We keep losing spot-welding and heavy-handling jobs because we have no big robot, so I want a floor-mounted six-axis arm for 166 kg. Plan on 300 a year. The load's centre can sit 200 mm in front of the tool face and 100 mm off its axis. It must reach at least 2.4 m from the base axis to the wrist centre, and turn 180° each way, because cells have fixtures behind the robot too. I need 100°/s on the first three axes, 150°/s on the wrist, and ±0.2 mm repeatability. With the wrist straight, it has to go a metre deep into a 400 mm opening in a car body.

Customers bolt it to a tapped floor plate. From the base axis, the M20 holes are at (±290, ±197) and (±197, ±290), and two 16 mm locating pins are at (244, ±202). Tools fit ISO 9409-1-100-6-M8. Keep the arm under 1,200 kg so that a normal shop crane lifts it. It runs on 400 V three-phase with an average budget of 8 kW. The body needs IP54, with weld spatter and dust about. Gearboxes should last 5,000 hours at rated load. It must still know its position after the cabinet has been unplugged for a move.

The arm without its cabinet should cost us no more than €30,000 to build. We have machining centres, lathes, gear cutting, grinding, sheet metal, welding and a paint line. Foundries, forges, moulders, extruders, heat treaters, board makers and the usual drive and bearing suppliers are all within reach.

## Design

**What the load does to each joint**

166 kg weighs 1,630 N. Its centre lies up to 427 mm from the wrist centre: 215 mm to the tool face plus 200, and 100 to the side. That asks about 0.7 kN m of J4 and J5, and 0.16 of J6. At J3 the lever is 1.61 m, so the payload takes 2.6 kN m, and I estimate 0.9 more for the wrist and forearm. At the shoulder, arm and payload together ask about 8.9 kN m at full reach. J1 carries no weight in torque, but must swing roughly 2,500 kg m².

**An open chain, with a gas spring inside the lower arm**

J2 stands 300 mm out from J1 and 650 mm up. The lower arm is 1,160 mm long. The forearm lies 200 mm above J3 and runs 1,170 mm to the wrist centre. J2 leans at most 80° forward, so the reach is 300 + 1,160 × sin 80° + 1,187 = 2,629 mm.

A parallel link would let J3's motor and reducer, about 65 kg, sit at the shoulder. It would save some 0.7 kN m at J2, but add a rod and its joints, and restrict how the arm folds over its back. I put J3's drive at the elbow.

Unaided, J2 would need a 52 N m motor (8,900 / (201 × 0.85)) and a larger reducer. I compare three ways to balance it:
- A counterweight 0.6 m behind J2 would need 1,340 kg to give 7.9 kN m. That alone breaks the mass limit.
- A coil spring with the same force curve has a rate of 23 N/mm, and needs 1.17 m of preload. It does not fit.
- A nitrogen gas spring, 118 mm across, gives 27 to 33 kN and fits inside the hollow arm.

The gas spring wins. Fully forward it pushes on a 240 mm lever: 33 kN × 0.24 m = 7.9 kN m. Fully back it gives about 3.3.

**Motors kept out of the car body**

A 240 mm motor behind the J5 reducer would end 364 mm from the forearm's axis, where the opening allows 200. So the three wrist motors sit behind the elbow and drive three concentric shafts through spur pairs. The outer tube turns J4. The middle one turns J5 through a mitre pair. The inner bar reaches J6 through two mitre pairs with a spur pair between them. With the wrist straight, the head sweeps about 320 mm as it rolls. J4's motion disturbs J5 and J6 slightly, which the controller corrects.

**A full circle with the cables through the middle**

A motor on J1's own axis would push the cables outside, where 360° of travel drags them round the base. I set the motor 150 mm off the axis. Its 28-tooth pinion drives a 92-tooth wheel round a cable pipe of 86 mm bore.

A fixed stop cannot allow 180° each way, because the stop and the dog both have width. The dog therefore pushes a slider along a 40 mm rod, 54 mm either way, onto urethane buffers. The stop is sized for 110 kN: three times J1's peak of 10 kN m at 272 mm.

**Motor and reducer, axis by axis**

All six joints use cycloidal reducers with preloaded main bearings, for stiffness and low backlash. Motor torque × ratio × 0.85 gives:
- J1: 28 N m × 161 = 3.8 kN m; the reducer is rated 4.0. The peak gives about 4 rad/s² at full stretch.
- J2: 35 × 201 = 6.0 kN m, with a 6.0 reducer. The estimated worst hold is 5.9, with the load over its back.
- J3: 28 × 185 = 4.4 kN m; the reducer limits it to 3.7. The need is 3.5.
- J4 and J5: 9.5 × about 121 = 0.97 kN m, against 0.74 with the head's own weight.
- J6: the reducer limits it to 0.5 kN m, against 0.16.

At full speed every motor stays below its 4,000 rpm limit; J2 is the fastest, at 3,850. J1's bearings see a tilting moment of about 11 kN m. On the twelve M16 output screws that is 4 × 11 / (12 × 0.276), or 13 kN each.

**Iron for the links, aluminium for the forearm**

At 300 a year, sand castings repay their patterns, and hollow boxes, bearing seats and screw bosses come in one piece. Welded links would need many plates, stress relief and the same machining. Base, turret, lower arm, elbow housing, wrist body and head are ductile iron. They need draft, cored rooms and clearance between moving cast faces; the head keeps about 4 mm from the wrist body.

The forearm is A356-T6. The payload puts about 9 MPa in its tube (1,630 N × 1.37 m / 243 cm³ near the root), so strength does not call for iron. Iron would add some 19 kg to the tube alone.

Our own spur gears are hobbed from 16MnCr5 and case-hardened. Shafts are turned from 42CrMo4, or from 16MnCr5 where needles run on them. Lids, brackets and clamps are laser-cut sheet, bent where needed. The tool flange is turned from C45. The cable guide is turned acetal, since it rubs on cables.

Motors, reducers, mitre gears, bearings, seals and the gas spring are bought. To hold the cost, J1 and J3 share one motor type, and J4 to J6 share another.

**Twelve cables and a memory**

Each motor has a power cable and an encoder cable. They start in the rear box and rise through J1; the eight for J3 to J6 climb the outside of the lower arm. The free length through J1 is 1.31 m, so half a turn twists it by 137° a metre. The two base connectors differ in size, so neither lead fits the other socket. Cells on a board in the front box keep the encoders' turn counts while the cabinet is away.

**Building and servicing it**

The base gets its seal, boards, cable guide and bottom cover first; nothing is reached from below later. J1's reducer, the turret and J2 follow. The gas spring goes into the lower arm empty, and is charged once both pins are in. The elbow, then the forearm with its nested shafts, come next. The wrist is built on the bench and plugs onto the two inner shafts by splines with lead-in cones, so it also comes off as a unit. Both base boxes open without disturbing the cables. Reamed gauge holes at the joints set the zero positions.

**Against the brief**

- Payload and load centre: to be tested. The static sums hold for J4 to J6, but J2 and J3 aren't shown yet. On estimated weights J2 has only 2% to spare, 34.4 of 35 N m, and relies on the controller to stop the forearm 150° from level; J3 has 5%, 3.5 of 3.7 kN m. Both sums must be redone with weighed parts, and J2's with the gas spring cold; if they fall short, that axis needs a stronger drive. The supplier must confirm J1's bearings for the tilting moment.
- Reach: met, 2,629 mm.
- Base rotation: met, 180° each way; there the slider has moved 44 of its 54 mm.
- Speed: the ratios and motor limits allow 115°/s or more on J1 to J3 and 173°/s or more on the wrist; with the full load, to be tested.
- Opening: met, about 320 mm swept, and 1.18 m from the tool face to the first bracket.
- Mass: met at about 1,000 kg; weigh the first one.
- Floor and tool patterns: met. The foot has 22 mm holes for M20 at (±290, ±197) and (±197, ±290), and reamed 16 mm holes at (244, ±202). The flange has six M8 on a 100 mm circle, a 63 mm recess and an 8 mm pin hole.
- Position memory: provided for by the backup cells; to be tested.
- Repeatability, IP54, weld spatter on seals and cable sleeves, and 8 kW: to be tested. All six motors are made for 400 V.
- Gearbox life: ratings are for 6,000 hours, but I scaled them from the size of the discs, so the supplier must confirm all six. J6 is the most doubtful, as it packs 500 N m into a 144 mm case.
- Cost: not costed, so the €30,000 stays open until suppliers' quotes and our own hours are added up. Sand castings, shared motors and bought mitre gears serve it.

Weak spots: the harness loop at the elbow bends tightly at the end of J3's travel and is a wearing part. Its smallest radius must still be worked out and compared with the cable maker's limit. I don't accept the J1 stop as it is. Safe stopping is missed: its buffers cannot absorb a loaded arm at full speed, so a controller fault could swing the load into someone. The blow is ½ × 2,500 × 2.18² = 5.9 kJ at J1's 125°/s, plus about 0.9 kJ in the spinning motor and gears. The drive's peak push uses up 37 of the stop's 110 kN, so even an ideal absorber needs 6.8 / (110 − 37) = 93 mm of stroke each way, and the buffers are only 36 mm thick. Moving the lugs apart for it would put them on the floor bolts and locating pins. Before release, an absorber, its place and its mounting must be worked out that take this blow and still allow 180° each way, then tested with a fully loaded arm at full speed; the model doesn't have them. The rod is renewed after a collision. The stops of J2 and J3 miss it too. At full speed the payload alone brings them ½ × 166 × 2.76² × 2.01² = 2.6 kJ and ½ × 166 × 1.61² × 2.11² = 1.0 kJ, and their urethane is only 14 and 8 mm thick. Even crushed flat it would pass on over 180 and about 120 kN, besides the drives' own 53 and 47, where J3's stop bears 140. They also need absorbers worked out before release, and the same test; the model doesn't have them. The first large castings should be sectioned or X-rayed.

design.py (build123d, millimetres) builds the pieces and their assembly, and ends with product, the parts list, where each made piece names the folder of its shop programs. Part 1 of 4:

FILE: design.py
"""Six-axis arm for 166 kg, with a gas balancer inside its lower arm."""
import math
from dataclasses import dataclass, replace
from functools import cache

from build123d import *


# ---------------------------------------------------------------- how sizes are written
# An axis is "x", "y" or "z", and places across it are (y, z), (x, z) or (x, y).
# A side is "+x", "-y" and so on. A third number at a corner is its radius.

PITCH = {3: 0.5, 4: 0.7, 5: 0.8, 6: 1, 8: 1.25, 10: 1.5, 12: 1.75, 16: 2, 20: 2.5, 24: 3}  # ISO 261
CLEARANCE = {3: 3.4, 4: 4.5, 5: 5.5, 6: 6.6, 8: 9, 10: 11, 12: 13.5, 16: 17.5, 20: 22}  # ISO 273
COUNTERBORE = {5: 10, 6: 11, 8: 15, 10: 18, 12: 20, 16: 26}  # DIN 974
CAP_HEAD = {3: (5.5, 2.5), 4: (7, 3), 5: (8.5, 4), 6: (10, 5), 8: (13, 6), 10: (16, 8), 12: (18, 10), 16: (24, 14), 20: (30, 17)}  # ISO 4762
SUNK_HEAD = {3: (6.72, 2)}  # ISO 10642
PLUGS = {10: (1, 8), 12: (1.5, 10), 16: (1.5, 10), 20: (1.5, 10)}  # DIN 906: pitch, length
LOCK_NUT = {4: (7, 3.2, 5), 8: (13, 6.8, 9.2)}  # ISO 10511: across flats, hexagon, height
CENTRE = ((0, 0),)
LEAD_IN = 0.5
EDGE_BREAK = 0.5  # on cut edges that a hand can meet
SLIP = 0.04  # off the shaft of a sliding or running fit
PRESS = 0.03  # on the shaft of a press fit; twice that in a casting
SEAT = 0.01  # on the seat of a ball bearing, k5
RACE, NEEDLE_PLAY = 0.005, 0.025  # off a needle race, h5; and over its size, inside the needles
PLAY = 0.12  # off a large pilot
END_PLAY = 0.1
SPUR_THINNING, MITRE_THINNING, SPLINE_THINNING = 0.12, 0.04, 0.08  # off each tooth, for backlash; the spur gears grow in the quench, and the splines slide
GAUGE_D, GAUGE_DEPTH = 6, 10


def sign(side):
    return 1 if side[0] == "+" else -1


def housed(d):
    """The bore that holds a bearing's outer ring in aluminium, N7. In iron and steel it is H7, and only the inner ring is pressed."""
    return d - 2 * SEAT


def polar(radius, angle, centre=(0, 0)):
    return centre[0] + radius * math.cos(math.radians(angle)), centre[1] + radius * math.sin(math.radians(angle))


def circle(d, count, first=0, centre=(0, 0)):
    return tuple(polar(d / 2, first + 360 * k / count, centre) for k in range(count))


def groups(d, count, step, first=0, centre=(0, 0)):
    """Three groups of holes on one circle, between a reducer's cranks."""
    return tuple(polar(d / 2, first + 120 * g + step * (k - (count - 1) / 2), centre) for g in range(3) for k in range(count))


def grid(us, vs):
    return tuple((u, v) for u in us for v in vs)


def board_holes(size, centre=(0, 0)):
    return grid(*((middle - across / 2 + 6, middle + across / 2 - 6) for middle, across in zip(centre, size)))


def oblong(u0, u1, v0, v1, r=0):
    return (u0, v0, r), (u1, v0, r), (u1, v1, r), (u0, v1, r)


def inset(box, by, r=6):
    return oblong(box[0] + by, box[1] - by, box[2] + by, box[3] - by, r)


def square(size, centre=(0, 0), r=0):
    return oblong(centre[0] - size / 2, centre[0] + size / 2, centre[1] - size / 2, centre[1] + size / 2, r)


def steps(start, *lands):
    """A stepped profile as (diameter, z) corners; each land is (diameter, the z where it ends)."""
    starts = [start, *(end for _, end in lands)]
    return tuple(corner for (d, end), begin in zip(lands, starts) for corner in ((d, begin), (d, end)))


@dataclass(frozen=True)
class Cut:
    """Machined features, entered from one side at a level: "drill", "tap", "ream", "bore" (with a boring head), "flat" (a counterbore),
    "sink" (a hole countersunk to `inner`), "seat" (a cored bore, its floor open inside `inner`), "face" (a ring, or an outline)
    or "mouth" (the edge of a bore, broken on the mill). A `broken` hole has its edge broken in the jig."""
    kind: str
    side: str
    level: float
    d: float = 0
    depth: float = 0
    points: tuple = CENTRE
    inner: float = 0
    outline: tuple = ()
    sharp: bool = False
    fine: bool = False
    broken: bool = False

    @property
    def pitch(self):
        return PLUGS[self.d][0] if self.fine else PITCH[self.d]

    @property
    def lead(self):
        return LEAD_IN * (self.d > 30 and self.depth > 2 and self.kind != "bore" and not self.sharp)

    def at(self, depth):
        return self.level - sign(self.side) * depth

    @property
    def drill(self):
        """Diameter and depth of the drilled hole."""
        return (self.d - self.pitch, self.depth + 2 * self.pitch) if self.kind == "tap" else (self.d, self.depth)


def port(side, level, d, depth, *points):
    """Tapped holes for taper plugs."""
    return Cut("tap", side, level, d, depth, points, fine=True)


def gauge(side, level, *points, depth=GAUGE_DEPTH):
    """Reamed holes on the two sides of a joint. The pins of its zeroing gauge enter both in the reference posture only: lower arm upright, forearm level, wrist straight."""
    return Cut("ream", side, level, GAUGE_D, depth, points)


@dataclass(frozen=True)
class Screws:
    """Cap screws whose heads bear at a level, `sunk` below the face; `grip` is what they clamp."""
    size: int
    length: int
    side: str
    level: float
    grip: float
    points: tuple
    sunk: float = 0
    counterbore: float = 0

    def through(self, depth=None):
        hole = Cut("drill", self.side, self.level, CLEARANCE[self.size], (depth or self.grip) + 0.5, self.points)
        bore = Cut("flat", self.side, hole.at(-self.sunk), self.counterbore or COUNTERBORE[self.size], self.sunk, self.points) if self.sunk else None
        return (bore, hole) if bore else (hole,)

    def tapped(self):
        depth = math.ceil(self.length - self.grip + 1.5 * PITCH[self.size])
        return Cut("tap", self.side, self.level - sign(self.side) * self.grip, self.size, depth, self.points)


@dataclass(frozen=True)
class Turned:
    """A turned piece along z: its outside and its bore, as (diameter, z) corners with z rising."""
    outside: tuple
    inside: tuple = ()

    def corners(self):
        """The half section as (r, z), with a lead-in chamfer on each square outer edge."""
        bore = self.inside or ((0, self.outside[0][1]), (0, self.outside[-1][1]))
        loop = [Vector(d / 2, z) for d, z in (*self.outside, *bore[::-1])]
        out = []
        for a, b, c in zip([loop[-1], *loop], loop, [*loop[1:], loop[0]]):
            come, go = (b - a).normalized(), (c - b).normalized()
            edge = come.cross(go).Z > 0.99 and b.X > 0 and min((b - a).length, (c - b).length) > 2.2 * LEAD_IN
            out += [b - come * LEAD_IN, b + go * LEAD_IN] if edge else [b]
        return [(p.X, p.Y) for p in out]


@dataclass(frozen=True)
class Groove:
    """A groove round a turned piece: the diameter and the ends of its floor. The flanks of a `vee` lie at 45 degrees."""
    d: float
    start: float
    end: float
    vee: bool = False

    def corners(self, rise=2.5):
        r, flare = self.d / 2, rise * self.vee
        return (r, self.start), (r + rise, self.start - flare), (r + rise, self.end + flare), (r, self.end)


@dataclass(frozen=True)
class Key:
    """A DIN 6885 key on the +x side of a shaft; `sunk` is its seat's depth, `middle` its place along the shaft."""
    width: float
    height: float
    length: float
    sunk: float
    shaft: float = 0
    middle: float = 0

    def on(self, shaft, middle=0):
        return replace(self, shaft=shaft, middle=middle)

    @property
    def floor(self):
        return self.shaft / 2 - self.sunk

    @property
    def roof(self):
        return self.floor + self.height + 0.3


@dataclass(frozen=True)
class Spur:
    """A spur gear along z: teeth over `face`, hubs as (diameter, z) before and behind them, and a key in its bore or holes for screws."""
    module: float
    teeth: int
    face: tuple
    bore: tuple
    key: Key = None
    before: tuple = ()
    behind: tuple = ()
    holes: tuple = ()

    @property
    def blank(self):
        lands = [(self.module * (self.teeth + 2), self.face[1]), *([self.behind] if self.behind else [])]
        if self.before:
            return Turned(steps(self.before[1], (self.before[0], self.face[0]), *lands), self.bore)
        return Turned(steps(self.face[0], *lands), self.bore)

    def distance(self, mate):
        return self.module * (self.teeth + mate.teeth) / 2

    def meshed(self, mate, angle, toward):
        """The mate's angle, when this gear stands at `angle` and the mate lies `toward`."""
        return toward + 180 + 180 / mate.teeth + (toward - angle) * self.teeth / mate.teeth


@dataclass(frozen=True)
class Splines:
    """A side-fitting involute spline after ISO 4156, along z, with a pressure angle of 25 degrees."""
    module: float
    teeth: int
    shaft: tuple
    socket: tuple
    angle: float = 25

    @property
    def major(self):
        return self.module * (self.teeth + 2)

    @property
    def minor(self):
        return self.module * (self.teeth - 1)


@dataclass(frozen=True)
class Reducer:
    """A bought cycloidal reducer; z runs from its output face into it."""
    ratio: float
    rated: int
    length: float
    output: tuple  # diameter and thickness of the output plate
    bearing: tuple  # bore, outside and width of the two main bearings
    body: tuple  # pilot diameter of the case, and where the case begins
    flange: tuple  # diameter, from, to
    hollow: float
    cranks: tuple  # their circle, their diameter, the first one's angle
    input: Turned
    seal_at: float  # the O-ring on the pilot
    nested: bool = False  # the cranks' gears lie in pockets under the front main bearing, not behind the case

    @property
    def gear_width(self):
        return round(self.length / 12)

    @property
    def back(self):
        return self.length if self.nested else self.length - self.gear_width - 2

    @property
    def gears(self):
        """The diameter of the cranks' gears, and where they lie."""
        end = self.room[0] - 0.5 if self.nested else self.length
        return self.cranks[0] - next(d for d, z in self.input.outside if z >= self.length) - 0.6, end - self.gear_width, end

    @property
    def bearings_at(self):
        return self.output[1], self.back - 3 - self.bearing[2]

    @property
    def room(self):
        """Where the two discs lie."""
        return self.output[1] + self.bearing[2], self.bearings_at[1]


@dataclass(frozen=True)
class Motor:
    """A bought AC servo motor; z runs from its flange face to its encoder, and its sockets stand toward +x."""
    name: str
    frame: float
    pilot: float
    bolt_circle: float
    bolt: int
    flange: float
    shaft: tuple  # diameter, length
    key: Key
    rotor: float
    ends: tuple  # where housing, brake and encoder end
    grams: tuple  # housing, stator, rotor, brake, encoder

    def screws(self, side, seat, centre, length, turn=0):
        return Screws(self.bolt, length, side, seat + sign(side) * self.flange, self.flange, circle(self.bolt_circle, 4, 45 + turn, centre))


# ---------------------------------------------------------------- axes
SHOULDER = (-300, 650)  # J2, as (x, z)
ARM_LENGTH = 1160
ARM_LEAN = 18
FOREARM_RISE = 200
FOREARM_LENGTH = 1170
FLANGE_REACH = 215
FOREARM_AXIS = (0, FOREARM_RISE)  # as (y, z) from J3

# ---------------------------------------------------------------- bought drives
BIG_MOTOR = Motor("AC servo motor 4.5 kW 400 V, 28 N m at 1500 rpm, 4000 rpm at most, with 24 V brake 44 N m, multi-turn absolute encoder, thermal protector and shaft seal",
                  176, 114.3, 200, 12, 20, (35, 65), Key(10, 8, 45, 5, 35, -38), 100, (152, 194, 222), (5800, 8200, 6600, 2900, 500))
SHOULDER_MOTOR = replace(BIG_MOTOR, name="AC servo motor 5.5 kW 400 V, 35 N m at 1500 rpm, 4000 rpm at most, with 24 V brake 55 N m, multi-turn absolute encoder, thermal protector and shaft seal",
                         frame=200, bolt_circle=235, rotor=114, grams=(7200, 10600, 8200, 3700, 500))
SMALL_MOTOR = Motor("AC servo motor 2 kW 400 V, 9.5 N m at 2000 rpm, 4000 rpm at most, with 24 V brake 12 N m, multi-turn absolute encoder, thermal protector and shaft seal",
                    130, 110, 145, 8, 12, (22, 55), Key(6, 6, 36, 3.5, 22, -33), 66, (155, 200, 240), (2600, 4400, 2600, 1400, 400))
MOTOR_COLLAR = 8  # the shaft's shoulder stands this far out of the flange
POWER_SOCKET, SIGNAL_SOCKET = 32, 22  # angled sockets M23 and M17, which can be turned
SHAFT_KEY = Key(6, 6, 14, 3.5)
BEVEL_KEY = Key(4, 4, 10, 2.5)
# The reducers are built to the robot maker's drawings. Their ratings are for 6000 hours, and go with the discs' width and diameter squared: 3 N m for 1000 mm3.
J1_REDUCER = Reducer(49, 4000, 116, (306, 34), (296, 320, 16), (334, 18), (396, 18, 88), 132, (208, 30, 50),
                     Turned(steps(-62, (120 + SEAT, -46), (126 - SLIP, -16), (180, -2), (128, 0), (120 + SEAT, 16), (118, 116)), steps(-62, (104, 116))), 96)
J2_REDUCER = Reducer(201, 6000, 137, (240, 34), (234, 288, 18), (302, 13), (346, 29, 55), 60, (160, 38, 66),
                     Turned(steps(60, (56, 157)), steps(60, (20, 85), (9, 99), (35, 157))), 63)
J3_REDUCER = Reducer(185, 3700, 125, (220, 28), (210, 238, 18), (252, 8), (295, 71, 95), 60, (132, 32, -2),
                     Turned(steps(60, (56, 157)), steps(60, (20, 85), (9, 99), (35, 157))), 103)
J4_REDUCER = Reducer(87, 1100, 119, (120, 34), (114, 138, 14), (150, 22), (180, 87, 99), 62, (86, 12, 0),
                     Turned(((58, 40), (58, 120), (66, 120), *steps(125, (70, 144), (62, 146))), steps(40, (44, 122), (54, 146))), 103)
J5_REDUCER = Reducer(81, 1000, 78, (124, 16), (118, 149, 9), (160, 8), (190, 42, 64), 34, (72, 14, 0),
                     Turned(steps(3, (30, 78), (19, 79), (15, 84)), steps(3, (18, 21), (6.6, 30), (10.5, 84))), 36)
J6_REDUCER = Reducer(75, 500, 60, (104, 14), (98, 116, 7), (122, 5), (144, 5, 39), 28, (54, 12, 30),
                     Turned(steps(6, (15 + SEAT, 11), (17.5, 14), (24, 60)), steps(6, (0, 42), (12, 60))), 55, nested=True)

# ---------------------------------------------------------------- base
DRAFT = 1.5
FOOT_D, FOOT_WIDTH, FOOT_T = 784, 686, 30
BASE_TOP, BOX_TOP, WELL_FLOOR = 192, 166, 150
DRUM = ((0, 0), (230, 0), (223, 186, 22), (201, 187), (199, BASE_TOP), (0, BASE_TOP))
DRUM_ROOT = ((0, 10), (248, 10), (248, FOOT_T - 1), (229, FOOT_T + 2, 16), (226, FOOT_T + 24), (0, FOOT_T + 24))
DRUM_CEILING = 134
DRUM_ROOM = ((0, -10), (212, -10), (206, DRUM_CEILING, 24), (0, DRUM_CEILING))
GREASE_WELL = ((0, WELL_FLOOR), (160, WELL_FLOOR, 8), (162, BASE_TOP + 10), (0, BASE_TOP + 10))
FRONT_BOX = (-410, -120, -97, 167)  # x from, to; y from, to
FRONT_BAY = (-411, -256, -79, 149)
REAR_DUCT = (120, 360, -160, 160)
REAR_BOX = (340, 458, -290, 290)
# The rear box is wired and serviced from above, under a lid that no cable holds; the sockets have a plate of their own
REAR_BAY, REAR_WALL, PLATE_SEAT = (358, 448, -272, 272), 443, 459
CONNECTOR_PLATE, PLATE_REBATE = (-141, 153, 10, 141), (-127, 139, 24, 127)  # y from, to; z from, to
BAY_FLOOR, BAY_SILL, BAY_LEDGE, LEDGE_T = 24, 32, 9, 6
TAPE, TAPE_ROOM = (8, 8), 5.5  # the foam's width and thickness, and the depth of its rebate under the lid
CABLE_DUCT, LEAD_DUCT = (-130, 130, 16, 120), (-10, 80, 40, 110)  # y from, to; z from, to
TRUNK_AT, TRUNK_ACROSS = (-40, 69), 42  # where the twelve cables leave the rear box, as (y, z)
TRAY_X, TRAY_Y, TRAY_SEAT, TRAY_T = (245, 405), (TRUNK_AT[0] - 72, TRUNK_AT[0] + 72), 27, 8  # it carries their clamp, and draws out to the rear with them
DUCT_SEAL = (CABLE_DUCT, 325, ((*TRUNK_AT, TRUNK_ACROSS), (116, 96, 4.6)), oblong(*TRAY_Y, 0, TRAY_SEAT + TRAY_T - 2))  # its duct, its x, its holes as (y, z, d), and its notch
BLOCK_T, BLOCK_SQUEEZE = 40, 4  # the foam blocks are cut 40% higher than their ducts, and drawn nearly as fitted
LEAD_SEAL = (LEAD_DUCT, -234, ((54, 88, 4.6),))
LID_T = 3
FRONT_LID = (-414, -238, -93, 163, 28)  # x from, to; y from, to; its lower edge
REAR_LID = (459, 344, -286, 286, 145)
# The J1 stop bears 110 kN, three times the drive's peak. In a collision at speed its rod bends long before the lugs break; like all the stops it is then renewed.
STOP_ROD_AT, STOP_ROD_D, STOP_ROD_END, STOP_LUGS, STOP_LUG_TOP = (272, 194), 40, 36, (114, 168), 227
STOP_PILLAR, STOP_ROOT = (206, 326, 110, 175), 7  # each lug rises from the foot through the duct's wall, and is blended into its roof
SLIDER, SLIDER_WIDTH, STOP_BLOCK, STOP_BLOCK_T = oblong(-32, 32, -29, 60, 6), 48, oblong(-46, 46, -25, 32, 4), 36
BOX_SEAM = (400, 406, 2)  # x from, to; depth
J1_GAUGE_AT, J1_GAUGE_D = (100, 292), 12  # one pin passes through the turret's lug into the foot
SLIDER_BORE = Cut("flat", "+z", SLIDER_WIDTH / 2, STOP_ROD_D + 0.5, SLIDER_WIDTH + 0.5, sharp=True)
FLOOR_PINS = grid((244,), (-202, 202))
BATTERY_BOARD, BATTERY_BOARD_AT, ENCODER_BOARD, ENCODER_BOARD_AT = (80, 100), (-350, 35), (70, 140), (403, 190)
BOARD_T, BOARD_POST = 1.6, 44
CELLS_AT, HOLDER_PEGS = grid((-16, 6), (22,)), ((6, -2.8), (-6, -49.2))  # Keystone 2460
ANCHORS = Screws(20, FOOT_T + 3, "+z", FOOT_T + 3, FOOT_T + 3, grid((-290, 290), (-197, 197)) + grid((-197, 197), (-290, 290)))  # they end at the floor
J1_CASE_SCREWS = Screws(16, 80, "+z", 242, 50, circle(366, 16, 5), sunk=20)
FRONT_LID_SCREWS = Screws(6, 12, "+z", BOX_TOP + LID_T, LID_T, grid((-394, -248), (-86, 156)))
REAR_LID_SCREWS = Screws(6, 12, "+z", BOX_TOP + LID_T, LID_T, grid((352, 440), (-279, 279)) + grid((352,), (-110, 110)))
PLATE_SCREWS = Screws(6, 12, "+x", PLATE_SEAT + LID_T, LID_T, grid((-124, 6, 136), (17, 134)))
BOARD_SCREWS = Screws(3, 8, "+z", BOARD_POST + BOARD_T, BOARD_T, board_holes(BATTERY_BOARD, BATTERY_BOARD_AT) + board_holes(ENCODER_BOARD, ENCODER_BOARD_AT))
EARTH_SCREW = Screws(6, 12, "+z", BOARD_POST + 1.8, 1.8, ((415, -215), (382, -165)))  # for the earth wire and the screens' strap; these posts and the encoder board's are left bare of paint
BASE_CLAMP_AT, CLAMP_SPAN = (275, TRUNK_AT[0]), 116
BASE_CLAMP_SCREWS = Screws(8, 10, "+z", TRAY_SEAT + TRAY_T + 3, 3, circle(CLAMP_SPAN, 2, 90, BASE_CLAMP_AT))
TRAY_SCREWS = Screws(8, 20, "+z", TRAY_SEAT + TRAY_T, TRAY_T, circle(CLAMP_SPAN, 2, 90, (390, TRUNK_AT[0])))
CLIP_T, CLIP_WIDTH, LEAD_CLIP, MOTOR_CLIP, ELBOW_CLIP = 1.5, 14, 5, 27, 35
SCREEN_CLIP, SCREEN_POST = 35, (5.3, 12, 15)  # a bare clip closes round the bared braids of the six motor cables; its spacer's bore, outside and height
SCREEN_CLIP_SCREW = Screws(5, 25, "+z", TRAY_SEAT + TRAY_T + SCREEN_POST[2] + CLIP_T + 1, SCREEN_POST[2] + CLIP_T + 1, ((390, TRUNK_AT[0] - SCREEN_CLIP / 2 - 9),))
TRAY_THREADS = tuple(replace(s.tapped(), level=TRAY_T, depth=TRAY_T + 3) for s in (BASE_CLAMP_SCREWS, SCREEN_CLIP_SCREW))
# The cables bend round a fixed bell mouth, which is narrower than the turning pipe above it and keeps them off its nose
GUIDE_D, GUIDE_THROAT, GUIDE_RADIUS, GUIDE_POCKET, GUIDE_HEIGHT = 149, 78, 18, (108, 10), 30
CABLE_GUIDE = ((GUIDE_THROAT / 2, 0, GUIDE_RADIUS), (GUIDE_D / 2, 0, 2), (GUIDE_D / 2, -GUIDE_HEIGHT), (GUIDE_POCKET[0] / 2, -GUIDE_HEIGHT),
               (GUIDE_POCKET[0] / 2, GUIDE_POCKET[1] - GUIDE_HEIGHT), (GUIDE_THROAT / 2, GUIDE_POCKET[1] - GUIDE_HEIGHT, 1.5))
GUIDE_SCREWS = Screws(5, 30, "-z", DRUM_CEILING - 23, 23, circle(134, 4, 45), sunk=GUIDE_HEIGHT - 23)
GUIDE_HOLES = replace(GUIDE_SCREWS, side="+z", level=-GUIDE_SCREWS.sunk).through()
LEAD_CLIP_SCREWS = Screws(5, 10, "-z", DRUM_CEILING - CLIP_T, CLIP_T, grid((-90, 90), (130,)))
BASE_COVER_D, BASE_COVER_T, BASE_COVER_SEAT = 458, 2, 9
BASE_COVER_SCREWS = Screws(5, 10, "-z", BASE_COVER_SEAT - BASE_COVER_T, BASE_COVER_T, circle(442, 8)[1:])
BASE_SOLE = Cut("face", "-z", 0)
BASE_CUTS = (
    Cut("seat", "-z", 0, BASE_COVER_D + 2, BASE_COVER_SEAT, inner=424),
    Cut("face", "+z", BASE_TOP, 398, inner=322),
    Cut("seat", "+z", BASE_TOP, J1_REDUCER.body[0], 18, inner=320),
    Cut("seat", "+z", WELL_FLOOR, 125, 12, inner=104),  # lip seal 100 x 125 x 12
    *(s.tapped() for s in (J1_CASE_SCREWS, BASE_COVER_SCREWS)))
BASE_DRAIN = port("+y", 224, 12, 68, (19, 162))
BASE_FILLER = port("-y", -224, 12, 68, (-7, 164))
FOOT_HOLES_LEVEL = 17
FOOT_HOLES_FACE, STOP_ROD_FACE = (y - z * math.tan(math.radians(DRAFT)) for y, z in ((FOOT_WIDTH / 2, FOOT_HOLES_LEVEL), (STOP_PILLAR[3], STOP_ROD_AT[1] - STOP_ROD_D / 2)))
BASE_JIG_HOLES = (
    BASE_DRAIN, BASE_FILLER,
    Cut("drill", "+z", FOOT_T, CLEARANCE[20], FOOT_T + 6, ANCHORS.points),
    Cut("ream", "+z", FOOT_T, 16, FOOT_T + 6, FLOOR_PINS, broken=True),  # for locating pins in the floor plate
    Cut("ream", "+z", FOOT_T, J1_GAUGE_D, FOOT_T + 6, (J1_GAUGE_AT,), broken=True),
    *(s.tapped() for s in (FRONT_LID_SCREWS, REAR_LID_SCREWS, PLATE_SCREWS, BOARD_SCREWS, EARTH_SCREW, LEAD_CLIP_SCREWS, GUIDE_SCREWS, TRAY_SCREWS)),
    *(Cut("sink", side, sign(side) * STOP_ROD_FACE, 30, 8, (STOP_ROD_AT,), inner=d + 3) for side, d in (("-y", STOP_ROD_D), ("+y", STOP_ROD_END))),  # the rod's bore is countersunk at both ends
    *(Cut("ream", "-y", -STOP_PILLAR[3], d, STOP_PILLAR[3] + end + 3, (STOP_ROD_AT,)) for d, end in ((STOP_ROD_END, STOP_PILLAR[3]), (STOP_ROD_D, -STOP_LUGS[0]))),
    *(Cut("tap", side, sign(side) * FOOT_HOLES_FACE, 8, 14, grid((-60, -20, 20, 60), (FOOT_HOLES_LEVEL,)), broken=True) for side in ("-y", "+y")))

# ---------------------------------------------------------------- turret
J1_FACE, DECK, J1_MOTOR_SEAT = 280, 368, 372
J1_WHEEL_SCREWS = Screws(8, 30, "+z", 17, 17, circle(160, 6), sunk=9)
J1_WHEEL = Spur(2.5, 92, (0, 26), steps(0, (126, 26)), holes=J1_WHEEL_SCREWS.through())
J1_PINION = Spur(2.5, 28, (-78, -48), steps(-78, (46, -65.5), (35, -MOTOR_COLLAR)), BIG_MOTOR.key, behind=(56, -MOTOR_COLLAR))
J1_WHEEL_LEVEL, J1_BEARING_LEVEL = 296, 326
J1_MOTOR_ANGLE = 50
J1_MOTOR_AT = polar(J1_WHEEL.distance(J1_PINION), J1_MOTOR_ANGLE)
TURRET_DOME = ((0, 200), (273, 200), (272, 320, 6), (264, 323, 6), (244, 357, 30), (195, DECK, 60), (0, DECK))
TURRET_UNDERSIDE = ((0, 190), (340, 190), (340, 285), (254, 285), (236, 340, 20), (170, 350, 14), (166, 274), (0, 274))
FORK_LUG, FORK_LUG_Z, LIFTING_HOLES = oblong(62, 138, -310, 310, 10), (286, 314), grid((80, 120), (-292, 292))
SKIRT_PAD, CHEEK_RIB = oblong(-172, -112, -266, -214, 8), ((-340, 366, 5), (-330, 386, 5), (-240, 336, 5), (-250, 316, 5))
HOUSING_D, HOUSING_Y = 376, (18, 168)
J2_FACE, J2_MOTOR_SEAT = 7, 177  # the pad keeps the motor's screw holes out of the grease room
PEDESTAL_BACK = -122
CLIP_BOSS = HOUSING_Y[1] - 2
MOTOR_CLIP_SCREW = Screws(5, 10, "+y", CLIP_BOSS + CLIP_T, CLIP_T, ((PEDESTAL_BACK - 10, 520),))
DECK_CLIP_SCREW = Screws(5, 10, "+z", DECK + CLIP_T, CLIP_T, ((75, -125),))
PEDESTAL = ((-468, 600), (-476, 497, 30), (-410, 408, 60), (-262, 330, 40), (-180, 285), (PEDESTAL_BACK, 285), (PEDESTAL_BACK, 640))
PEDESTAL_ROOM = ((-452, 600, 8), (-458, 502, 24), (-400, 420, 50), (-255, 352, 20), (-142, 372, 14), (-142, 600, 8))
STOP_LUG = ((-470, 600), (-490, 575, 20), (-514, 558, 10), (-520, 510, 20), (-458, 428, 50), (-320, 356, 30), (-280, 400), (-400, 560))
GUSSET = ((-150, 360), (-62, 360), (-82, 400, 80), (-84, 545, 120), (-134, 712), (-150, 700))
PIN_AT, ROD_PLANE, EYE_WIDTH = (-400, 430), -150, 48
SHELF = ((-402, 366, 3), (-386, 342, 10), (-262, 296, 60), (-150, 295), (-150, 322), (-380, 366, 30))
INNER_CHEEK, OUTER_CHEEK = (-122, -86), (-210, -184)
DOME_RIB, DOME_RIB_ANGLES = ((160, 286), (258, 286), (258, 322), (236, 349), (160, 358)), (203, 226)  # behind the cheeks
CHEEK = ((-446, 392, 20), (-392, 338, 20), (-266, 292, 60), (-150, 292, 8), (-150, 328, 8), (-245, 348, 80), (-335, 405, 60), (-372, 478, 38), (-440, 466, 36))
# A web ties the inner cheek to the pedestal, so that the gas spring's thrust goes straight back to J2
DEEP_CHEEK = (*CHEEK[:4], (-150, 360, 4), (-226, 374, 120), (-382, 476, 40), CHEEK[-1])
CHEEK_WEB = ((-420, 398, 6), (-378, 350, 20), (-262, 300, 60), (-170, 300), (-170, 362), (-250, 392), (-396, 410, 16))
WEB_TROUGH, WEB_ROOT = ((-480, 398, 30), (-385, 394, 100), (-250, 374, 100), (-130, 352, 30), (-130, 480, 30), (-480, 480, 30)), 14
J1_OUTPUT_SCREWS = Screws(16, 95, "+z", 351, 71, groups(276, 4, 13, J1_MOTOR_ANGLE + 60), sunk=21)
J1_MOTOR_SCREWS = BIG_MOTOR.screws("+z", J1_MOTOR_SEAT, J1_MOTOR_AT, 35, J1_MOTOR_ANGLE)
J2_CASE_SCREWS = Screws(12, 45, "-y", J2_FACE + J2_REDUCER.flange[1], 26, circle(324, 18, 0, SHOULDER))
J2_MOTOR_SCREWS, J2_MOTOR_PAD = SHOULDER_MOTOR.screws("+y", J2_MOTOR_SEAT, SHOULDER, 35), square(SHOULDER_MOTOR.frame + 8, SHOULDER, 16)
J2_ROOM = ((0, HOUSING_Y[0] - 5), (146, HOUSING_Y[0] - 5), (146, 84), (157, 95), (170, 98, 8), (170, 150, 14), (0, 150))
PIPE_SEAT = 358
PIPE_SCREWS = Screws(6, 12, "+z", PIPE_SEAT + 5, 5, circle(116, 4, J1_MOTOR_ANGLE + 45))
CABLE_PIPE = Turned(((94, 128), *steps(136, (100 - PLAY, PIPE_SEAT), (130, PIPE_SEAT + 5))), ((91, 128), (86, 134), (86, PIPE_SEAT - 3), (98, PIPE_SEAT + 5)))  # its nose leads the lip on, DIN 3760
TURRET_PLUGS = (port("+z", DECK, 12, 47, (20, -95)), port("+y", HOUSING_Y[1], 12, 26, *circle(260, 2, 270, SHOULDER)))
PIPE_RECESS = 132
TURRET_CUTS = (
    Cut("seat", "-z", 274, J1_REDUCER.output[0], J1_FACE - 274, inner=240),
    Cut("seat", "-z", J1_BEARING_LEVEL, 150, 16.5, inner=134),  # bearing 6824, with its end play
    Cut("face", "+z", J1_MOTOR_SEAT, outline=tuple((*p, 16) for p in circle(256, 4, J1_MOTOR_ANGLE + 45, J1_MOTOR_AT))),
    Cut("seat", "+z", J1_MOTOR_SEAT, BIG_MOTOR.pilot, 8, (J1_MOTOR_AT,), inner=96),
    Cut("seat", "+z", J1_MOTOR_SEAT, PIPE_RECESS, J1_MOTOR_SEAT - PIPE_SEAT, inner=90),
    Cut("seat", "+z", PIPE_SEAT, 100, 15, inner=100),
    Cut("seat", "-y", HOUSING_Y[0], J2_REDUCER.flange[0] + 3, 44, (SHOULDER,), inner=J2_REDUCER.body[0] - 12),
    Cut("seat", "-y", 62, J2_REDUCER.body[0], 29, (SHOULDER,), inner=J2_REDUCER.body[0]),
    Cut("face", "-y", OUTER_CHEEK[0] - 2, 70, points=(PIN_AT,)),
    Cut("face", "+y", J2_MOTOR_SEAT, outline=J2_MOTOR_PAD),
    Cut("seat", "+y", J2_MOTOR_SEAT, SHOULDER_MOTOR.pilot, 29, (SHOULDER,), inner=SHOULDER_MOTOR.pilot),
    Cut("mouth", "+z", DECK, PIPE_RECESS),
    Cut("mouth", "+z", DECK, COUNTERBORE[16], points=J1_OUTPUT_SCREWS.points[1:3] + J1_OUTPUT_SCREWS.points[4:-1]),  # the motor and the J2 housing shield the other three
    J1_OUTPUT_SCREWS.through()[0], *(s.tapped() for s in (J1_MOTOR_SCREWS, PIPE_SCREWS, J2_CASE_SCREWS, J2_MOTOR_SCREWS)))
DOG_SEAT, DOG_TIP = 283, 230
DOG_SCREWS = Screws(12, 35, "-z", DOG_SEAT - 14, 14, grid((-283, -255), (-70, 70)), sunk=12.5)
DOG, DOG_NOSE, DOG_PAD = oblong(-298, -240, -88, 88, 12), oblong(-296, -242, -20, 20, 12), oblong(-302, -236, -96, 96, 12)
DOG_DOWEL, DOG_DOWEL_AT = (20, 50), (-269, 0)  # it takes the blow in shear
DOG_HOLES = (*DOG_SCREWS.through(), Cut("ream", "+z", DOG_SEAT, DOG_DOWEL[0], DOG_DOWEL[1] / 2, (DOG_DOWEL_AT,)))
TURRET_CUTS += (Cut("face", "-z", DOG_SEAT, outline=DOG_PAD), DOG_SCREWS.tapped())
STOP_PIN_D, STOP_SHANK, STOP_PAD, J2_STOP_PAD, STOP_BOSS = 32, 40, (48, 26), (68, 36), 66
J2_STOPS = polar(226, 249, SHOULDER), polar(226, 288, SHOULDER)
STOP_BORES = Cut("bore", "+y", STOP_BOSS, STOP_SHANK, STOP_BOSS - HOUSING_Y[0], J2_STOPS, broken=True)
SPARE_STOP_HOLE = replace(port("-y", HOUSING_Y[0] + 3, 20, 30, (-494, 528)), broken=True)  # for a stop that shortens J2's travel
PIN_D, SLEEVE_D, PIN_FACE = 40, 54, OUTER_CHEEK[0] - 2
EYE_RING = 52  # width of the needle bearing's inner ring
EYE_SEAT, EYE_SEAT_D = ROD_PLANE + EYE_RING / 2, 48  # the face that this ring is clamped against
PIN_BORES = Cut("bore", "-y", PIN_FACE, SLEEVE_D, 32, (PIN_AT,)), Cut("bore", "-y", EYE_SEAT, PIN_D, 41, (PIN_AT,))
TURRET_JIG_HOLES = (*PIN_BORES, MOTOR_CLIP_SCREW.tapped(), DECK_CLIP_SCREW.tapped(), *TURRET_PLUGS,
                    Cut("tap", "+z", FORK_LUG_Z[1], 12, 34, LIFTING_HOLES, broken=True),  # for the lifting brackets
                    STOP_BORES, SPARE_STOP_HOLE, gauge("-y", SPARE_STOP_HOLE.at(30), *SPARE_STOP_HOLE.points, depth=22),
                    Cut("ream", "+z", FORK_LUG_Z[1], J1_GAUGE_D, 34, (J1_GAUGE_AT,), broken=True), Cut("ream", "-z", DOG_SEAT, DOG_DOWEL[0], DOG_DOWEL[1] / 2 + 2, (DOG_DOWEL_AT,)),
                    Cut("drill", "+z", J1_MOTOR_SEAT, CLEARANCE[16], 97, J1_OUTPUT_SCREWS.points))

# ---------------------------------------------------------------- lower arm: x from J2 toward J3, z forward
ARM_WALL, ARM_ROOM_END = 11, 990
ARM_ROWS = (  # x; y of the inner and the outer face; z of the rear and the front; the outer corners' reach along y and z; the inner wall
    (-70, 9, -228, -282, 290, 150, 230, 39),
    (30, 9, -234, -281, 288, 147, 221, 39),
    (125, 7, -240, -277, 282, 140, 205, 37),
    (220, -2, -248, -264, 260, 130, 182, 29),
    (310, -19, -256, -242, 223, 120, 158, 21),
    (450, -50, -268, -204, 168, 100, 115, 13),
    (600, -77, -278, -175, 134, 78, 80, 11),
    (740, -100, -283, -159, 113, 64, 64, 11),
    (880, -119, -285, -151, 101, 58, 58, 11),
    (1005, -121, -282, -148, 116, 56, 56, 11),
    (1140, -113, -272, -146, 150, 56, 56, 11))
CROWN = 4  # the broad faces fall off by this much from the parting, as draft
MOUTH, MOUTH_END = ((-300, -500), (-89, -500), (221, 500), (-300, 500)), -22
HUB_FACE, HUB_COVER, HUB_COVER_T = -48, square(288, r=142), 2
HUB = ((0, 12), (172, 12), (172, HUB_FACE, 13), (0, HUB_FACE))
HUB_DISH = ((0, -31), (124, -31, 6), (127, -60), (0, -60))
HUB_BOSSES = polar(161, 129), polar(161, 96)
HUB_WAIST = ((-300, -400), (-62, -400), (-8, -235, 60), (-10, -160), (-10, 160), (62, 182, 90), (118, 262, 50), (184, 400), (-300, 400))
GUIDE_AT, GUIDE_FACE = (ARM_LENGTH + 124, -215), -156
GUIDE_LUG = ((ARM_LENGTH + 140, -50), (ARM_LENGTH + 143, -270, 19), (ARM_LENGTH + 50, -138))
BOSS_D, BOSS_Y = 314, (-109, -276)
SCOOP_AT = (ARM_LENGTH + 38, -22)
SCOOP = ((0, -195), (168, -195, 24), (194, -300), (0, -300))
SCOOP_LIP = ((ARM_LENGTH + 90, -196), (ARM_LENGTH + 44, -205, 100), (ARM_LENGTH - 70, -264), (ARM_LENGTH + 90, -264))  # blunts the dish's front rim, so that it fills
J3_FACE = -165
# The J3 stop meets a square face at each end: first its pad, then its shank close to the arm. It bears 140 kN, three times the drive's peak.
J3_STOP, J3_STOP_SEAT, J3_STOP_DEPTH = polar(196, 212, (ARM_LENGTH, 0)), -115, 55
PIVOT_AT = (780, -40)
WINDOW = oblong(134, 216, -24, 66, 18)
REAR_LUG = ((128, -240), (140, -292, 12), (192, -292, 12), (214, -230))
LOWER_CLAMP, UPPER_CLAMP = (346, 50, -271), (925, 22, -290)  # x, z, and the y of the pad
CLAMP_PLATE, CLAMP_PLATE_T = ((-32, -72, 8), (60, -138, 8), (78, -120, 8), (40, -20, 20), (128, 10, 10), (128, 56, 10), (-32, 72, 8)), 4
J2_SCREW_ANGLES = (-42, -21, *range(45, 148, 17), *range(192, 278, 17))  # clear of the balancer's rod; the first two lie under the flare
J2_OUTPUT_SCREWS = Screws(16, 60, "-y", -29, 36, tuple(polar(102, a) for a in J2_SCREW_ANGLES), sunk=2)
ACCESS_HOLES = Cut("drill", "-y", -242, 28, 28, J2_OUTPUT_SCREWS.points[:2])  # for the spot facer and the driver, closed by flush caps
HUB_COVER_SCREWS = Screws(5, 10, "-y", HUB_FACE - HUB_COVER_T, HUB_COVER_T, tuple(polar(136, a) for a in (53, 152, 273)))
J3_OUTPUT_SCREWS = Screws(12, 40, "-y", -186, 21, groups(196, 5, 13, 110, (ARM_LENGTH, 0)) + groups(150, 2, 20, 110, (ARM_LENGTH, 0)), sunk=9)
LOWER_CLAMP_SCREWS = Screws(8, 20, "-y", LOWER_CLAMP[2] - CLAMP_PLATE_T - 3, CLAMP_PLATE_T + 3, circle(CLAMP_SPAN, 2, 90, LOWER_CLAMP))
UPPER_CLAMP_SCREWS = Screws(8, 16, "-y", UPPER_CLAMP[2] - 3, 3, circle(CLAMP_SPAN, 2, 90, UPPER_CLAMP))
PIVOT_FACE, PIVOT_BACK, PIN_HEAD = -286, -103, (50, 4)  # the head is sunk, so that the J5 motor passes
MOTOR_RELIEF, MOTOR_RELIEF_FLOOR = (808, 850, -90, 10), -114  # a flat beside it keeps that motor clear with J3 on its stop
LOWER_EYE_SEAT, UPPER_EYE_SEAT = (Cut("face", "-y", EYE_SEAT, EYE_SEAT_D + 2, points=(at,)) for at in (PIN_AT, PIVOT_AT))
PIN_HEAD_SEAT, J2_SCREW_SEATS = Cut("flat", "+y", PIVOT_BACK, PIN_HEAD[0] + 2, PIN_HEAD[1], (PIVOT_AT,)), J2_OUTPUT_SCREWS.through()[0]
ARM_CUTS = (
    Cut("seat", "+y", HUB[0][1], J2_REDUCER.output[0], 5, inner=130),
    Cut("seat", "+y", J3_FACE + 5, J3_REDUCER.output[0], 5, ((ARM_LENGTH, 0),), inner=110),
    Cut("flat", "+y", J3_STOP_SEAT, STOP_SHANK, J3_STOP_DEPTH, (J3_STOP,)),
    Cut("face", "-y", PIVOT_FACE, 76, points=(PIVOT_AT,)),
    *(Cut("face", "-y", y, outline=oblong(x - 30, x + 30, z - 70, z + 70, 12)) for x, z, y in (LOWER_CLAMP, UPPER_CLAMP)),
    *(Cut("mouth", "-y", level, ACCESS_HOLES.d, points=(at,)) for level, at in zip((-233, -236), ACCESS_HOLES.points)),
    *J3_OUTPUT_SCREWS.through(), LOWER_CLAMP_SCREWS.tapped(), UPPER_CLAMP_SCREWS.tapped())
PIVOT_BORES = Cut("bore", "-y", PIVOT_FACE, SLEEVE_D, 50, (PIVOT_AT,)), Cut("bore", "-y", EYE_SEAT, PIN_D, 35, (PIVOT_AT,))
ARM_JIG_HOLES = (*PIVOT_BORES, Cut("tap", "-y", GUIDE_FACE, 10, 30, (GUIDE_AT,), broken=True), ACCESS_HOLES,
                 Cut("tap", "-y", SCOOP[0][1], 8, 10, ((ARM_LENGTH + 39, -51), (ARM_LENGTH + 107, 83)), broken=True),  # for the user's hose guide
                 Cut("drill", "+y", 3.5, 10, 42, ((150, 161),), broken=True),  # for the transport lock
                 gauge("-y", HUB_FACE - 2, HUB_BOSSES[0]), replace(gauge("-z", -BOSS_D / 2, (ARM_LENGTH, -120)), broken=True),
                 HUB_COVER_SCREWS.tapped(), *replace(J2_OUTPUT_SCREWS, side="+y", level=J2_FACE, sunk=0).through(40))

# ---------------------------------------------------------------- elbow housing, from J3
ELBOW_DRUM = ((0, -100), (172, -100, 4), (172, -66, 10), (153, -50, 14), (152, -4, 22), (0, -4))
ELBOW_FRONT, WRIST_MOTOR_SEAT, J3_MOTOR_SEAT = -161, -36, 0
ELBOW_NOSE = ((-100, -62), (-150, -62, 10), (-168, -30, 30), (-172, 16, 20), (-172, 92, 8), (-100, 92, 8))  # in plan
ELBOW_NOSE_SIDE = ((-180, 78), (-180, -122), (-20, -152), (-20, 120), (-140, 120), (-150, 78, 8))
NOSE_PAD = oblong(-42, -12, 44, 70, 4)
J3_LUG_ANGLE, J3_LUG_Y = 227, (-99, -32)
J3_LUG = (polar(160, J3_LUG_ANGLE), (*polar(212, J3_LUG_ANGLE), 6), (*polar(208, J3_LUG_ANGLE - 7), 16), polar(160, J3_LUG_ANGLE - 25))  # the stop's face with the forearm down
END_WASHER_AT = -SMALL_MOTOR.shaft[1] - 0.5
PINION_BORE = (22, -MOTOR_COLLAR)
J4_WHEEL = Spur(2, 72, (1042, 1060), steps(1017, (54, 1060)), SHAFT_KEY.on(54), before=(66, 1017))  # from the wrist centre
J5_WHEEL = Spur(2, 60, (1064, 1081), steps(1064, (36, 1081)), SHAFT_KEY.on(36))
J6_WHEEL = Spur(2, 47, (1086, 1104), steps(1086, (18, 1112)), SHAFT_KEY.on(18), behind=(27, 1112))
J4_PINION = Spur(2, 52, (-93, -73), steps(-93, (32, END_WASHER_AT), PINION_BORE), SMALL_MOTOR.key, behind=(44, -MOTOR_COLLAR))
J5_PINION = Spur(2, 40, (-71, -51), steps(-71, (32, END_WASHER_AT), PINION_BORE), SMALL_MOTOR.key, behind=(44, -MOTOR_COLLAR))
J6_PINION = Spur(2, 44, (-49, -29), steps(END_WASHER_AT, PINION_BORE), SMALL_MOTOR.key, before=(40, END_WASHER_AT), behind=(44, -MOTOR_COLLAR))
J4_MOTOR_ANGLE, J5_MOTOR_ANGLE, J6_MOTOR_ANGLE = 45, 117, -29
J4_MOTOR_AT = polar(J4_WHEEL.distance(J4_PINION), J4_MOTOR_ANGLE, FOREARM_AXIS)
J5_MOTOR_AT = polar(J5_WHEEL.distance(J5_PINION), J5_MOTOR_ANGLE, FOREARM_AXIS)
J6_MOTOR_AT = polar(J6_WHEEL.distance(J6_PINION), J6_MOTOR_ANGLE, FOREARM_AXIS)
WRIST_MOTORS_AT = (J5_MOTOR_AT, J4_MOTOR_AT, J6_MOTOR_AT)
MOTOR_WALL = ((-98, 120, 12), (0, 88, 20), (146, 88, 18), (160, 355, 20), (-110, 356, 20), (-110, 215, 30))
GEAR_CASE = ((-96, 122, 20), (0, 90, 20), (144, 90, 60), (159, 354, 64), (-108, 354, 62), (-108, 215, 30))
GEAR_ROOM = ((-70, 150, 50), (20, 104, 50), (135, 102, 50), (151, 346, 56), (60, 346, 30), (22, 328, 20), (-16, 345, 30), (-100, 345, 54), (-100, 225, 60))  # cored at least 2 clear of all teeth
WRIST_MOTOR_SCREWS = replace(SMALL_MOTOR.screws("+x", WRIST_MOTOR_SEAT, (0, 0), 25), points=tuple(p for at in WRIST_MOTORS_AT for p in circle(SMALL_MOTOR.bolt_circle, 4, 45, at)))
J3_CASE_SCREWS = Screws(12, 45, "-y", J3_FACE + J3_REDUCER.flange[1], 24, circle(274, 16))
J3_MOTOR_SCREWS = BIG_MOTOR.screws("+y", J3_MOTOR_SEAT, (0, 0), 35)
FOREARM_FLANGE, FOREARM_WASHER = 19, (10.5, 25, 4)  # DIN 7349
FOREARM_SCREWS = Screws(10, 40, "-x", ELBOW_FRONT - FOREARM_FLANGE - FOREARM_WASHER[2], FOREARM_FLANGE + FOREARM_WASHER[2], circle(198, 16, 11.25, FOREARM_AXIS))
ELBOW_TOP = 360
ELBOW_BRACKET_SCREWS = Screws(8, 16, "+z", ELBOW_TOP + 5, 5, grid((-104, -76), (-36,)))
ELBOW_CLIP_SCREW = Screws(5, 10, "+z", ELBOW_TOP + CLIP_T, CLIP_T, ((-72, 62),))
ELBOW_PLUGS = (port("-y", -108, 16, 22, (-116, 262)), port("+y", -4, 12, 28, (0, -108), (108, 0)), port("+y", 148.5, 12, 14, (-100, 165)))
J3_MOTOR_PAD = Cut("face", "+y", J3_MOTOR_SEAT, outline=square(164, r=10))
FOREARM_SEAT = Cut("face", "-x", ELBOW_FRONT, 224, points=(FOREARM_AXIS,), inner=156)

ELBOW_CUTS = (
    Cut("seat", "-y", -100, 300, 30, inner=240),
    Cut("seat", "-y", -70, J3_REDUCER.body[0], 20, inner=238),
    Cut("seat", "+y", J3_MOTOR_SEAT, BIG_MOTOR.pilot, 30, inner=BIG_MOTOR.pilot),
    FOREARM_SEAT,
    Cut("seat", "-x", ELBOW_FRONT, 170, 10, (FOREARM_AXIS,), inner=156),
    Cut("flat", "-x", -58, 35, 10, (FOREARM_AXIS,)),  # bearing 6003, which slides in with the forearm
    Cut("flat", "-x", -48, 26, 2, (FOREARM_AXIS,)),
    Cut("face", "+x", WRIST_MOTOR_SEAT, points=WRIST_MOTORS_AT, outline=square(126, r=12)),
    Cut("seat", "+x", WRIST_MOTOR_SEAT, SMALL_MOTOR.pilot, 26, WRIST_MOTORS_AT, inner=SMALL_MOTOR.pilot),
    *(s.tapped() for s in (J3_CASE_SCREWS, J3_MOTOR_SCREWS, FOREARM_SCREWS, WRIST_MOTOR_SCREWS)))
VALVE_HOLES = Cut("tap", "-x", -172, 8, 18, grid((50, 72), (-18, 10)) + grid((28, 50), (56,)), broken=True)  # for the user's valves
ELBOW_DRAIN = port("-z", -152, 12, 40, (-27, -36))
ELBOW_JIG_HOLES = (*ELBOW_PLUGS, ELBOW_DRAIN, ELBOW_BRACKET_SCREWS.tapped(), ELBOW_CLIP_SCREW.tapped(), VALVE_HOLES, gauge("+x", ELBOW_DRUM[1][0], (-84, 0)))

# ---------------------------------------------------------------- forearm, heat treated to T6 before it is turned: z runs back from the wrist centre
J4_FACE = 203
FOREARM_FRONT, FOREARM_BACK = J4_FACE + J4_REDUCER.flange[2], FOREARM_LENGTH + ELBOW_FRONT
WASHER_SEAT = FOREARM_BACK - FOREARM_FLANGE
ROOT_SHOULDER = WASHER_SEAT - 3
FOREARM_PAD, FOREARM_PAD_TOP = oblong(-16, 16, 760, 820, 8), 85  # for the user's hose bracket
FRONT_RIM, ROOT_RIM, WASHER_STEP = 108, 112, 86  # radii
FOREARM_SKIN = ((FRONT_RIM, 334, 5), (90, 336, 5), (86, 356, 10), (70.5, 372, 30), (71, 440), (77, 950, 200), (80, ROOT_SHOULDER, 5))
FOREARM_SPIGOT = ((85 - PLAY / 2, FOREARM_BACK), (85 - PLAY / 2, FOREARM_BACK + 7), (84, FOREARM_BACK + 8))
FOREARM_OUTSIDE = ((FRONT_RIM - EDGE_BREAK, FOREARM_FRONT), (FRONT_RIM, FOREARM_FRONT + EDGE_BREAK), *FOREARM_SKIN,
                   (WASHER_STEP - EDGE_BREAK, ROOT_SHOULDER), (WASHER_STEP, ROOT_SHOULDER + EDGE_BREAK), (WASHER_STEP, WASHER_SEAT),
                   (ROOT_RIM - EDGE_BREAK, WASHER_SEAT), (ROOT_RIM, WASHER_SEAT + EDGE_BREAK), (ROOT_RIM, FOREARM_BACK - EDGE_BREAK), (ROOT_RIM - EDGE_BREAK, FOREARM_BACK), *FOREARM_SPIGOT)
J4_BEARING_AT, J4_FRONT_BEARING_AT, J4_SEAL_AT, FOREARM_END = 999, 349, 346, FOREARM_BACK + 8
BEARING_SEAT = ((45.5, FOREARM_END), (housed(90) / 2, FOREARM_END - LEAD_IN), (housed(90) / 2, J4_BEARING_AT), (41, J4_BEARING_AT), (41, 984))  # bearing 6011
FOREARM_ROOM = ((58, 970, 16), (58, 374, 8))  # a straight core: the wall thickens toward the root, and freezes toward its riser
SEAL_SEAT = ((40, J4_FRONT_BEARING_AT + 15), (40, J4_SEAL_AT), (45, J4_SEAL_AT), (45, 336.5), (45.5, 336))  # bearing 6911, which floats, and lip seal 70 x 90 x 10
REDUCER_SEAT = ((71, FOREARM_FRONT + 10), (75, FOREARM_FRONT + 10), (75, FOREARM_FRONT + 1), (75.5, FOREARM_FRONT))
FOREARM_INSIDE = (*BEARING_SEAT, *FOREARM_ROOM, *SEAL_SEAT, (71, 336, 4), *REDUCER_SEAT)
RETAINER_SCREWS = Screws(5, 12, "+z", FOREARM_END + 2, 2, circle(104, 3, 60))
FOREARM_PLUGS = tuple(port(side, 108, 10, 46, (12.5, 320)) for side in ("+x", "+y"))
COLLAR = Turned(((156 - 2 * EDGE_BREAK, 210), (156, 210 + EDGE_BREAK), (160, 226), (170, 230), (186, 272), (216 - 2 * EDGE_BREAK, 276), (216, 276 + EDGE_BREAK), (216, FOREARM_FRONT)),
                ((140, 210), (140, 220), (128, 220), (128, 223), (153, 223), (153, 250), (166, 278), (180 + SLIP, 278), (180 + SLIP, FOREARM_FRONT)))
J4_CASE_SCREWS = Screws(8, 35, "-z", FOREARM_FRONT - 12, 12, circle(165, 12))
COLLAR_SCREWS = Screws(6, 30, "-z", 283, FOREARM_FRONT - 283, circle(200, 12, 15), sunk=11)
COLLAR_GAUGE = Cut("flat", "-z", 272, COUNTERBORE[6], 4, ((-100, 0),)), gauge("-z", 276, (-100, 0))
FOREARM_HOLES = (J4_CASE_SCREWS.tapped(), COLLAR_SCREWS.tapped(), RETAINER_SCREWS.tapped(), *FOREARM_PLUGS, Cut("tap", "+y", FOREARM_PAD_TOP, 8, 12, grid((0,), (774, 806)), broken=True),
                 *replace(FOREARM_SCREWS, side="+z", level=FOREARM_BACK, grip=FOREARM_FLANGE, points=tuple((y, z - FOREARM_RISE) for y, z in FOREARM_SCREWS.points)).through())

# ---------------------------------------------------------------- wrist, from its centre
J5_FACE, J6_FACE = 46, -197
J5_RANGE = 135
CROSS_SHAFT_X, CROSS_SEAT, CROSS_LAND, HUB_SIDE = -92, 47, 50, -42
NECK_R, NECK_GAP = 38, 3.5
NECK = ((0, 0), (NECK_R, 0), (NECK_R, 150), (40, 176), (41, 176), (41, 178), (72, 178), (72, 207), (0, 207))
HUB_ROOM = ((0, -45), (53, -45), (57, -2), (66, 19), (73, 28), (93, 28, 3), (93, 54), (0, 54))  # the head keeps 4 from the hub, for the scatter of both castings
WRIST_HUB = ((0, HUB_SIDE), (48, HUB_SIDE, 8), (52, 0, 40), (60, 22, 20), (66, 32, 6), (88, 34, 5), (88, 50), (0, 50))
J4_OUTPUT_SCREWS = Screws(10, 40, "-x", 178, 25, circle(100, 12, 15))
J5_OUTPUT_SCREWS = Screws(10, 70, "+y", J5_FACE + 55, 55, groups(96, 3, 23, 60), sunk=15, counterbore=16.4)
NECK_SEAT = Cut("face", "-x", J4_OUTPUT_SCREWS.level, 144, inner=82)
SNAP_RING = (67.7, 0.85, 1.7)  # of a 6908 NR, ISO 464: outside, thickness, and from the bearing's face to the near wall of its groove
WRIST_PLUGS = tuple(port(side, sign(side) * 52, 10, 22, (0, -10)) for side in ("+z", "-z"))  # the bevels' grease, in and out
# The first cross sleeve is the head's trunnion. Two cone points bear on the inner flank of its groove, and draw its shoulder against the hub
SLEEVE_SCREW, SLEEVE_SCREW_AT, SLEEVE_SCREW_TIP = (6, 25, 1.5), 35, 22  # ISO 4027: thread, length, and the flat of its point; from the apex; from the sleeve's axis
SLEEVE_GROOVE = Groove(43, SLEEVE_SCREW_AT - 0.25, SLEEVE_SCREW_AT + 0.75, vee=True)
SLEEVE_THREADS = tuple(Cut("tap", side, sign(side) * 50, SLEEVE_SCREW[0], 29, ((0, -SLEEVE_SCREW_AT),)) for side in ("+z", "-z"))
WRIST_GAUGES = gauge("-y", -72, (192, 0)), gauge("-y", 32, *grid((-8, 8), (-74,)), depth=12)
WRIST_CUTS = (
    NECK_SEAT,
    Cut("seat", "+x", 207, J4_REDUCER.output[0], 4, inner=64),
    Cut("seat", "+x", J4_FACE, 72, 17.5, inner=56),  # bearing 6207 and its shim
    Cut("seat", "+y", 50, J5_REDUCER.output[0], 4, inner=54),
    Cut("seat", "+y", J5_FACE, 62, 14, inner=62, sharp=True),  # bearing 6908 NR
    Cut("seat", "+y", J5_FACE, 69, SNAP_RING[2] + SNAP_RING[1] + 0.05, inner=69, sharp=True),  # the carrier shuts its snap ring in
    Cut("face", "-y", HUB_SIDE, 84, inner=36),
    Cut("seat", "-y", HUB_SIDE, CROSS_SEAT, 15, inner=CROSS_SEAT),
    Cut("drill", "+x", J4_FACE, CLEARANCE[10], 28, J4_OUTPUT_SCREWS.points), J5_OUTPUT_SCREWS.tapped())
NECK_BORE = Cut("bore", "+x", 186, 62, 166, inner=59)  # bearing 6908, which floats
HEAD_FRONT, HEAD_D = -158, 144
NEAR_CHEEK, FAR_CHEEK, FAR_CHEEK_D, POCKET_FLOOR = (-80, -46), (54, 88), 210, -65
COVER = oblong(-156, 71, -71, 71, 70)
COVER_T, COVER_EDGE, GASKET_T = 8, 1.5, 1
GEAR_POCKET = oblong(CROSS_SHAFT_X - 51, 51, -51, 51, 50)
BRIDGE = ((-49.5, 0, 30), (-120.5, 71), (HEAD_FRONT + 6, 71), (HEAD_FRONT + 6, -71), (-120.5, -71))
CHEEK_BLEND = ((-48, 92), (-112, 60, 80), (-150, 46), (-150, -46), (-112, -60, 80), (-48, -92))
COVER_SCREWS = Screws(5, 12, "-y", NEAR_CHEEK[0] - GASKET_T - 4, GASKET_T + 4,
                      (*(polar(63, a) for a in (-90, -54, -18, 18, 54, 90)), *(polar(63, a, (-86, 0)) for a in (90, 126, 162, 198, 234, 270)), (-43, 63), (-43, -63)), sunk=4)
COVER_PLUGS = port("-y", NEAR_CHEEK[0] - GASKET_T - COVER_T, 10, COVER_T + 3, *grid((-66,), (-42, 42)))
HEAD_PLUGS = port("+y", 76, 10, 28, *grid((-133,), (-32, 32)))  # the J6 reducer's grease, in and out
BEVEL_PLUGS = tuple(port(side, sign(side) * 38, 10, 23, (-108, 0)) for side in ("+z", "-z"))  # the last bevels' grease, in cast wells
HEAD_PAD = oblong(-54, -8, 57, 80, 4)
HEAD_PAD_SCREWS = Screws(6, 8, "+z", 106, 0, grid((-43, -20), (66,)))  # for the user's hose clip
J6_BEARING_FACE, RETAINER_D, RETAINER_T = -135, 76, 3
BEARING_RETAINER, RETAINER_BORE = square(RETAINER_D, r=RETAINER_D / 2 - 1), 45
BEVEL_RETAINER_SCREWS = Screws(3, 8, "-x", J6_BEARING_FACE - RETAINER_T, RETAINER_T, circle(64, 4, 45))
RETAINER_HOLES = Cut("sink", "+z", RETAINER_T, CLEARANCE[3], RETAINER_T + 1, BEVEL_RETAINER_SCREWS.points, SUNK_HEAD[3][0])
J5_CASE_SCREWS = Screws(8, 45, "+y", FAR_CHEEK[1] + 32, 32, circle(175, 12, 15))
J6_CASE_SCREWS = Screws(5, 25, "-x", HEAD_FRONT - 16, 16, circle(132, 20, 9), sunk=18, counterbore=9.5)
HEAD_JIG_HOLES = Cut("drill", "+y", FAR_CHEEK[1], 8, 38, tuple(polar(91, a) for a in (-60, 0, 60)))  # to hold it on the mill
HEAD_CUTS = (
    Cut("face", "+y", FAR_CHEEK[1], FAR_CHEEK_D - 12, inner=150),
    Cut("seat", "+y", FAR_CHEEK[1], J5_REDUCER.body[0], 37, inner=J5_REDUCER.body[0]),
    Cut("face", "-y", NEAR_CHEEK[0], outline=COVER),
    Cut("seat", "-y", POCKET_FLOOR, 62, 20, inner=62),  # bearing 6908, which floats, and lip seal 50 x 62 x 7
    Cut("flat", "-y", POCKET_FLOOR, CROSS_LAND + 0.5, HUB_SIDE - POCKET_FLOOR, ((CROSS_SHAFT_X, 0),)),
    *(Cut("flat", "-y", level, d, floor - level, ((CROSS_SHAFT_X, 0),), sharp=True) for d, level, floor in ((CROSS_SEAT, HUB_SIDE, -17.5), (43, -17.5, -14), (36, -14, -6))),
    Cut("face", "-x", HEAD_FRONT, HEAD_D, inner=100),
    Cut("seat", "-x", HEAD_FRONT, J6_REDUCER.body[0], J6_BEARING_FACE - HEAD_FRONT),
    Cut("flat", "-x", J6_BEARING_FACE, 52, 15),  # bearing 6304
    Cut("flat", "-x", -120, 47.5, 22, sharp=True),
    *(s.tapped() for s in (J5_CASE_SCREWS, COVER_SCREWS, J6_CASE_SCREWS)))
HEAD_GAUGE_DEPTH = 7  # it stays blind over the J6 reducer's seat
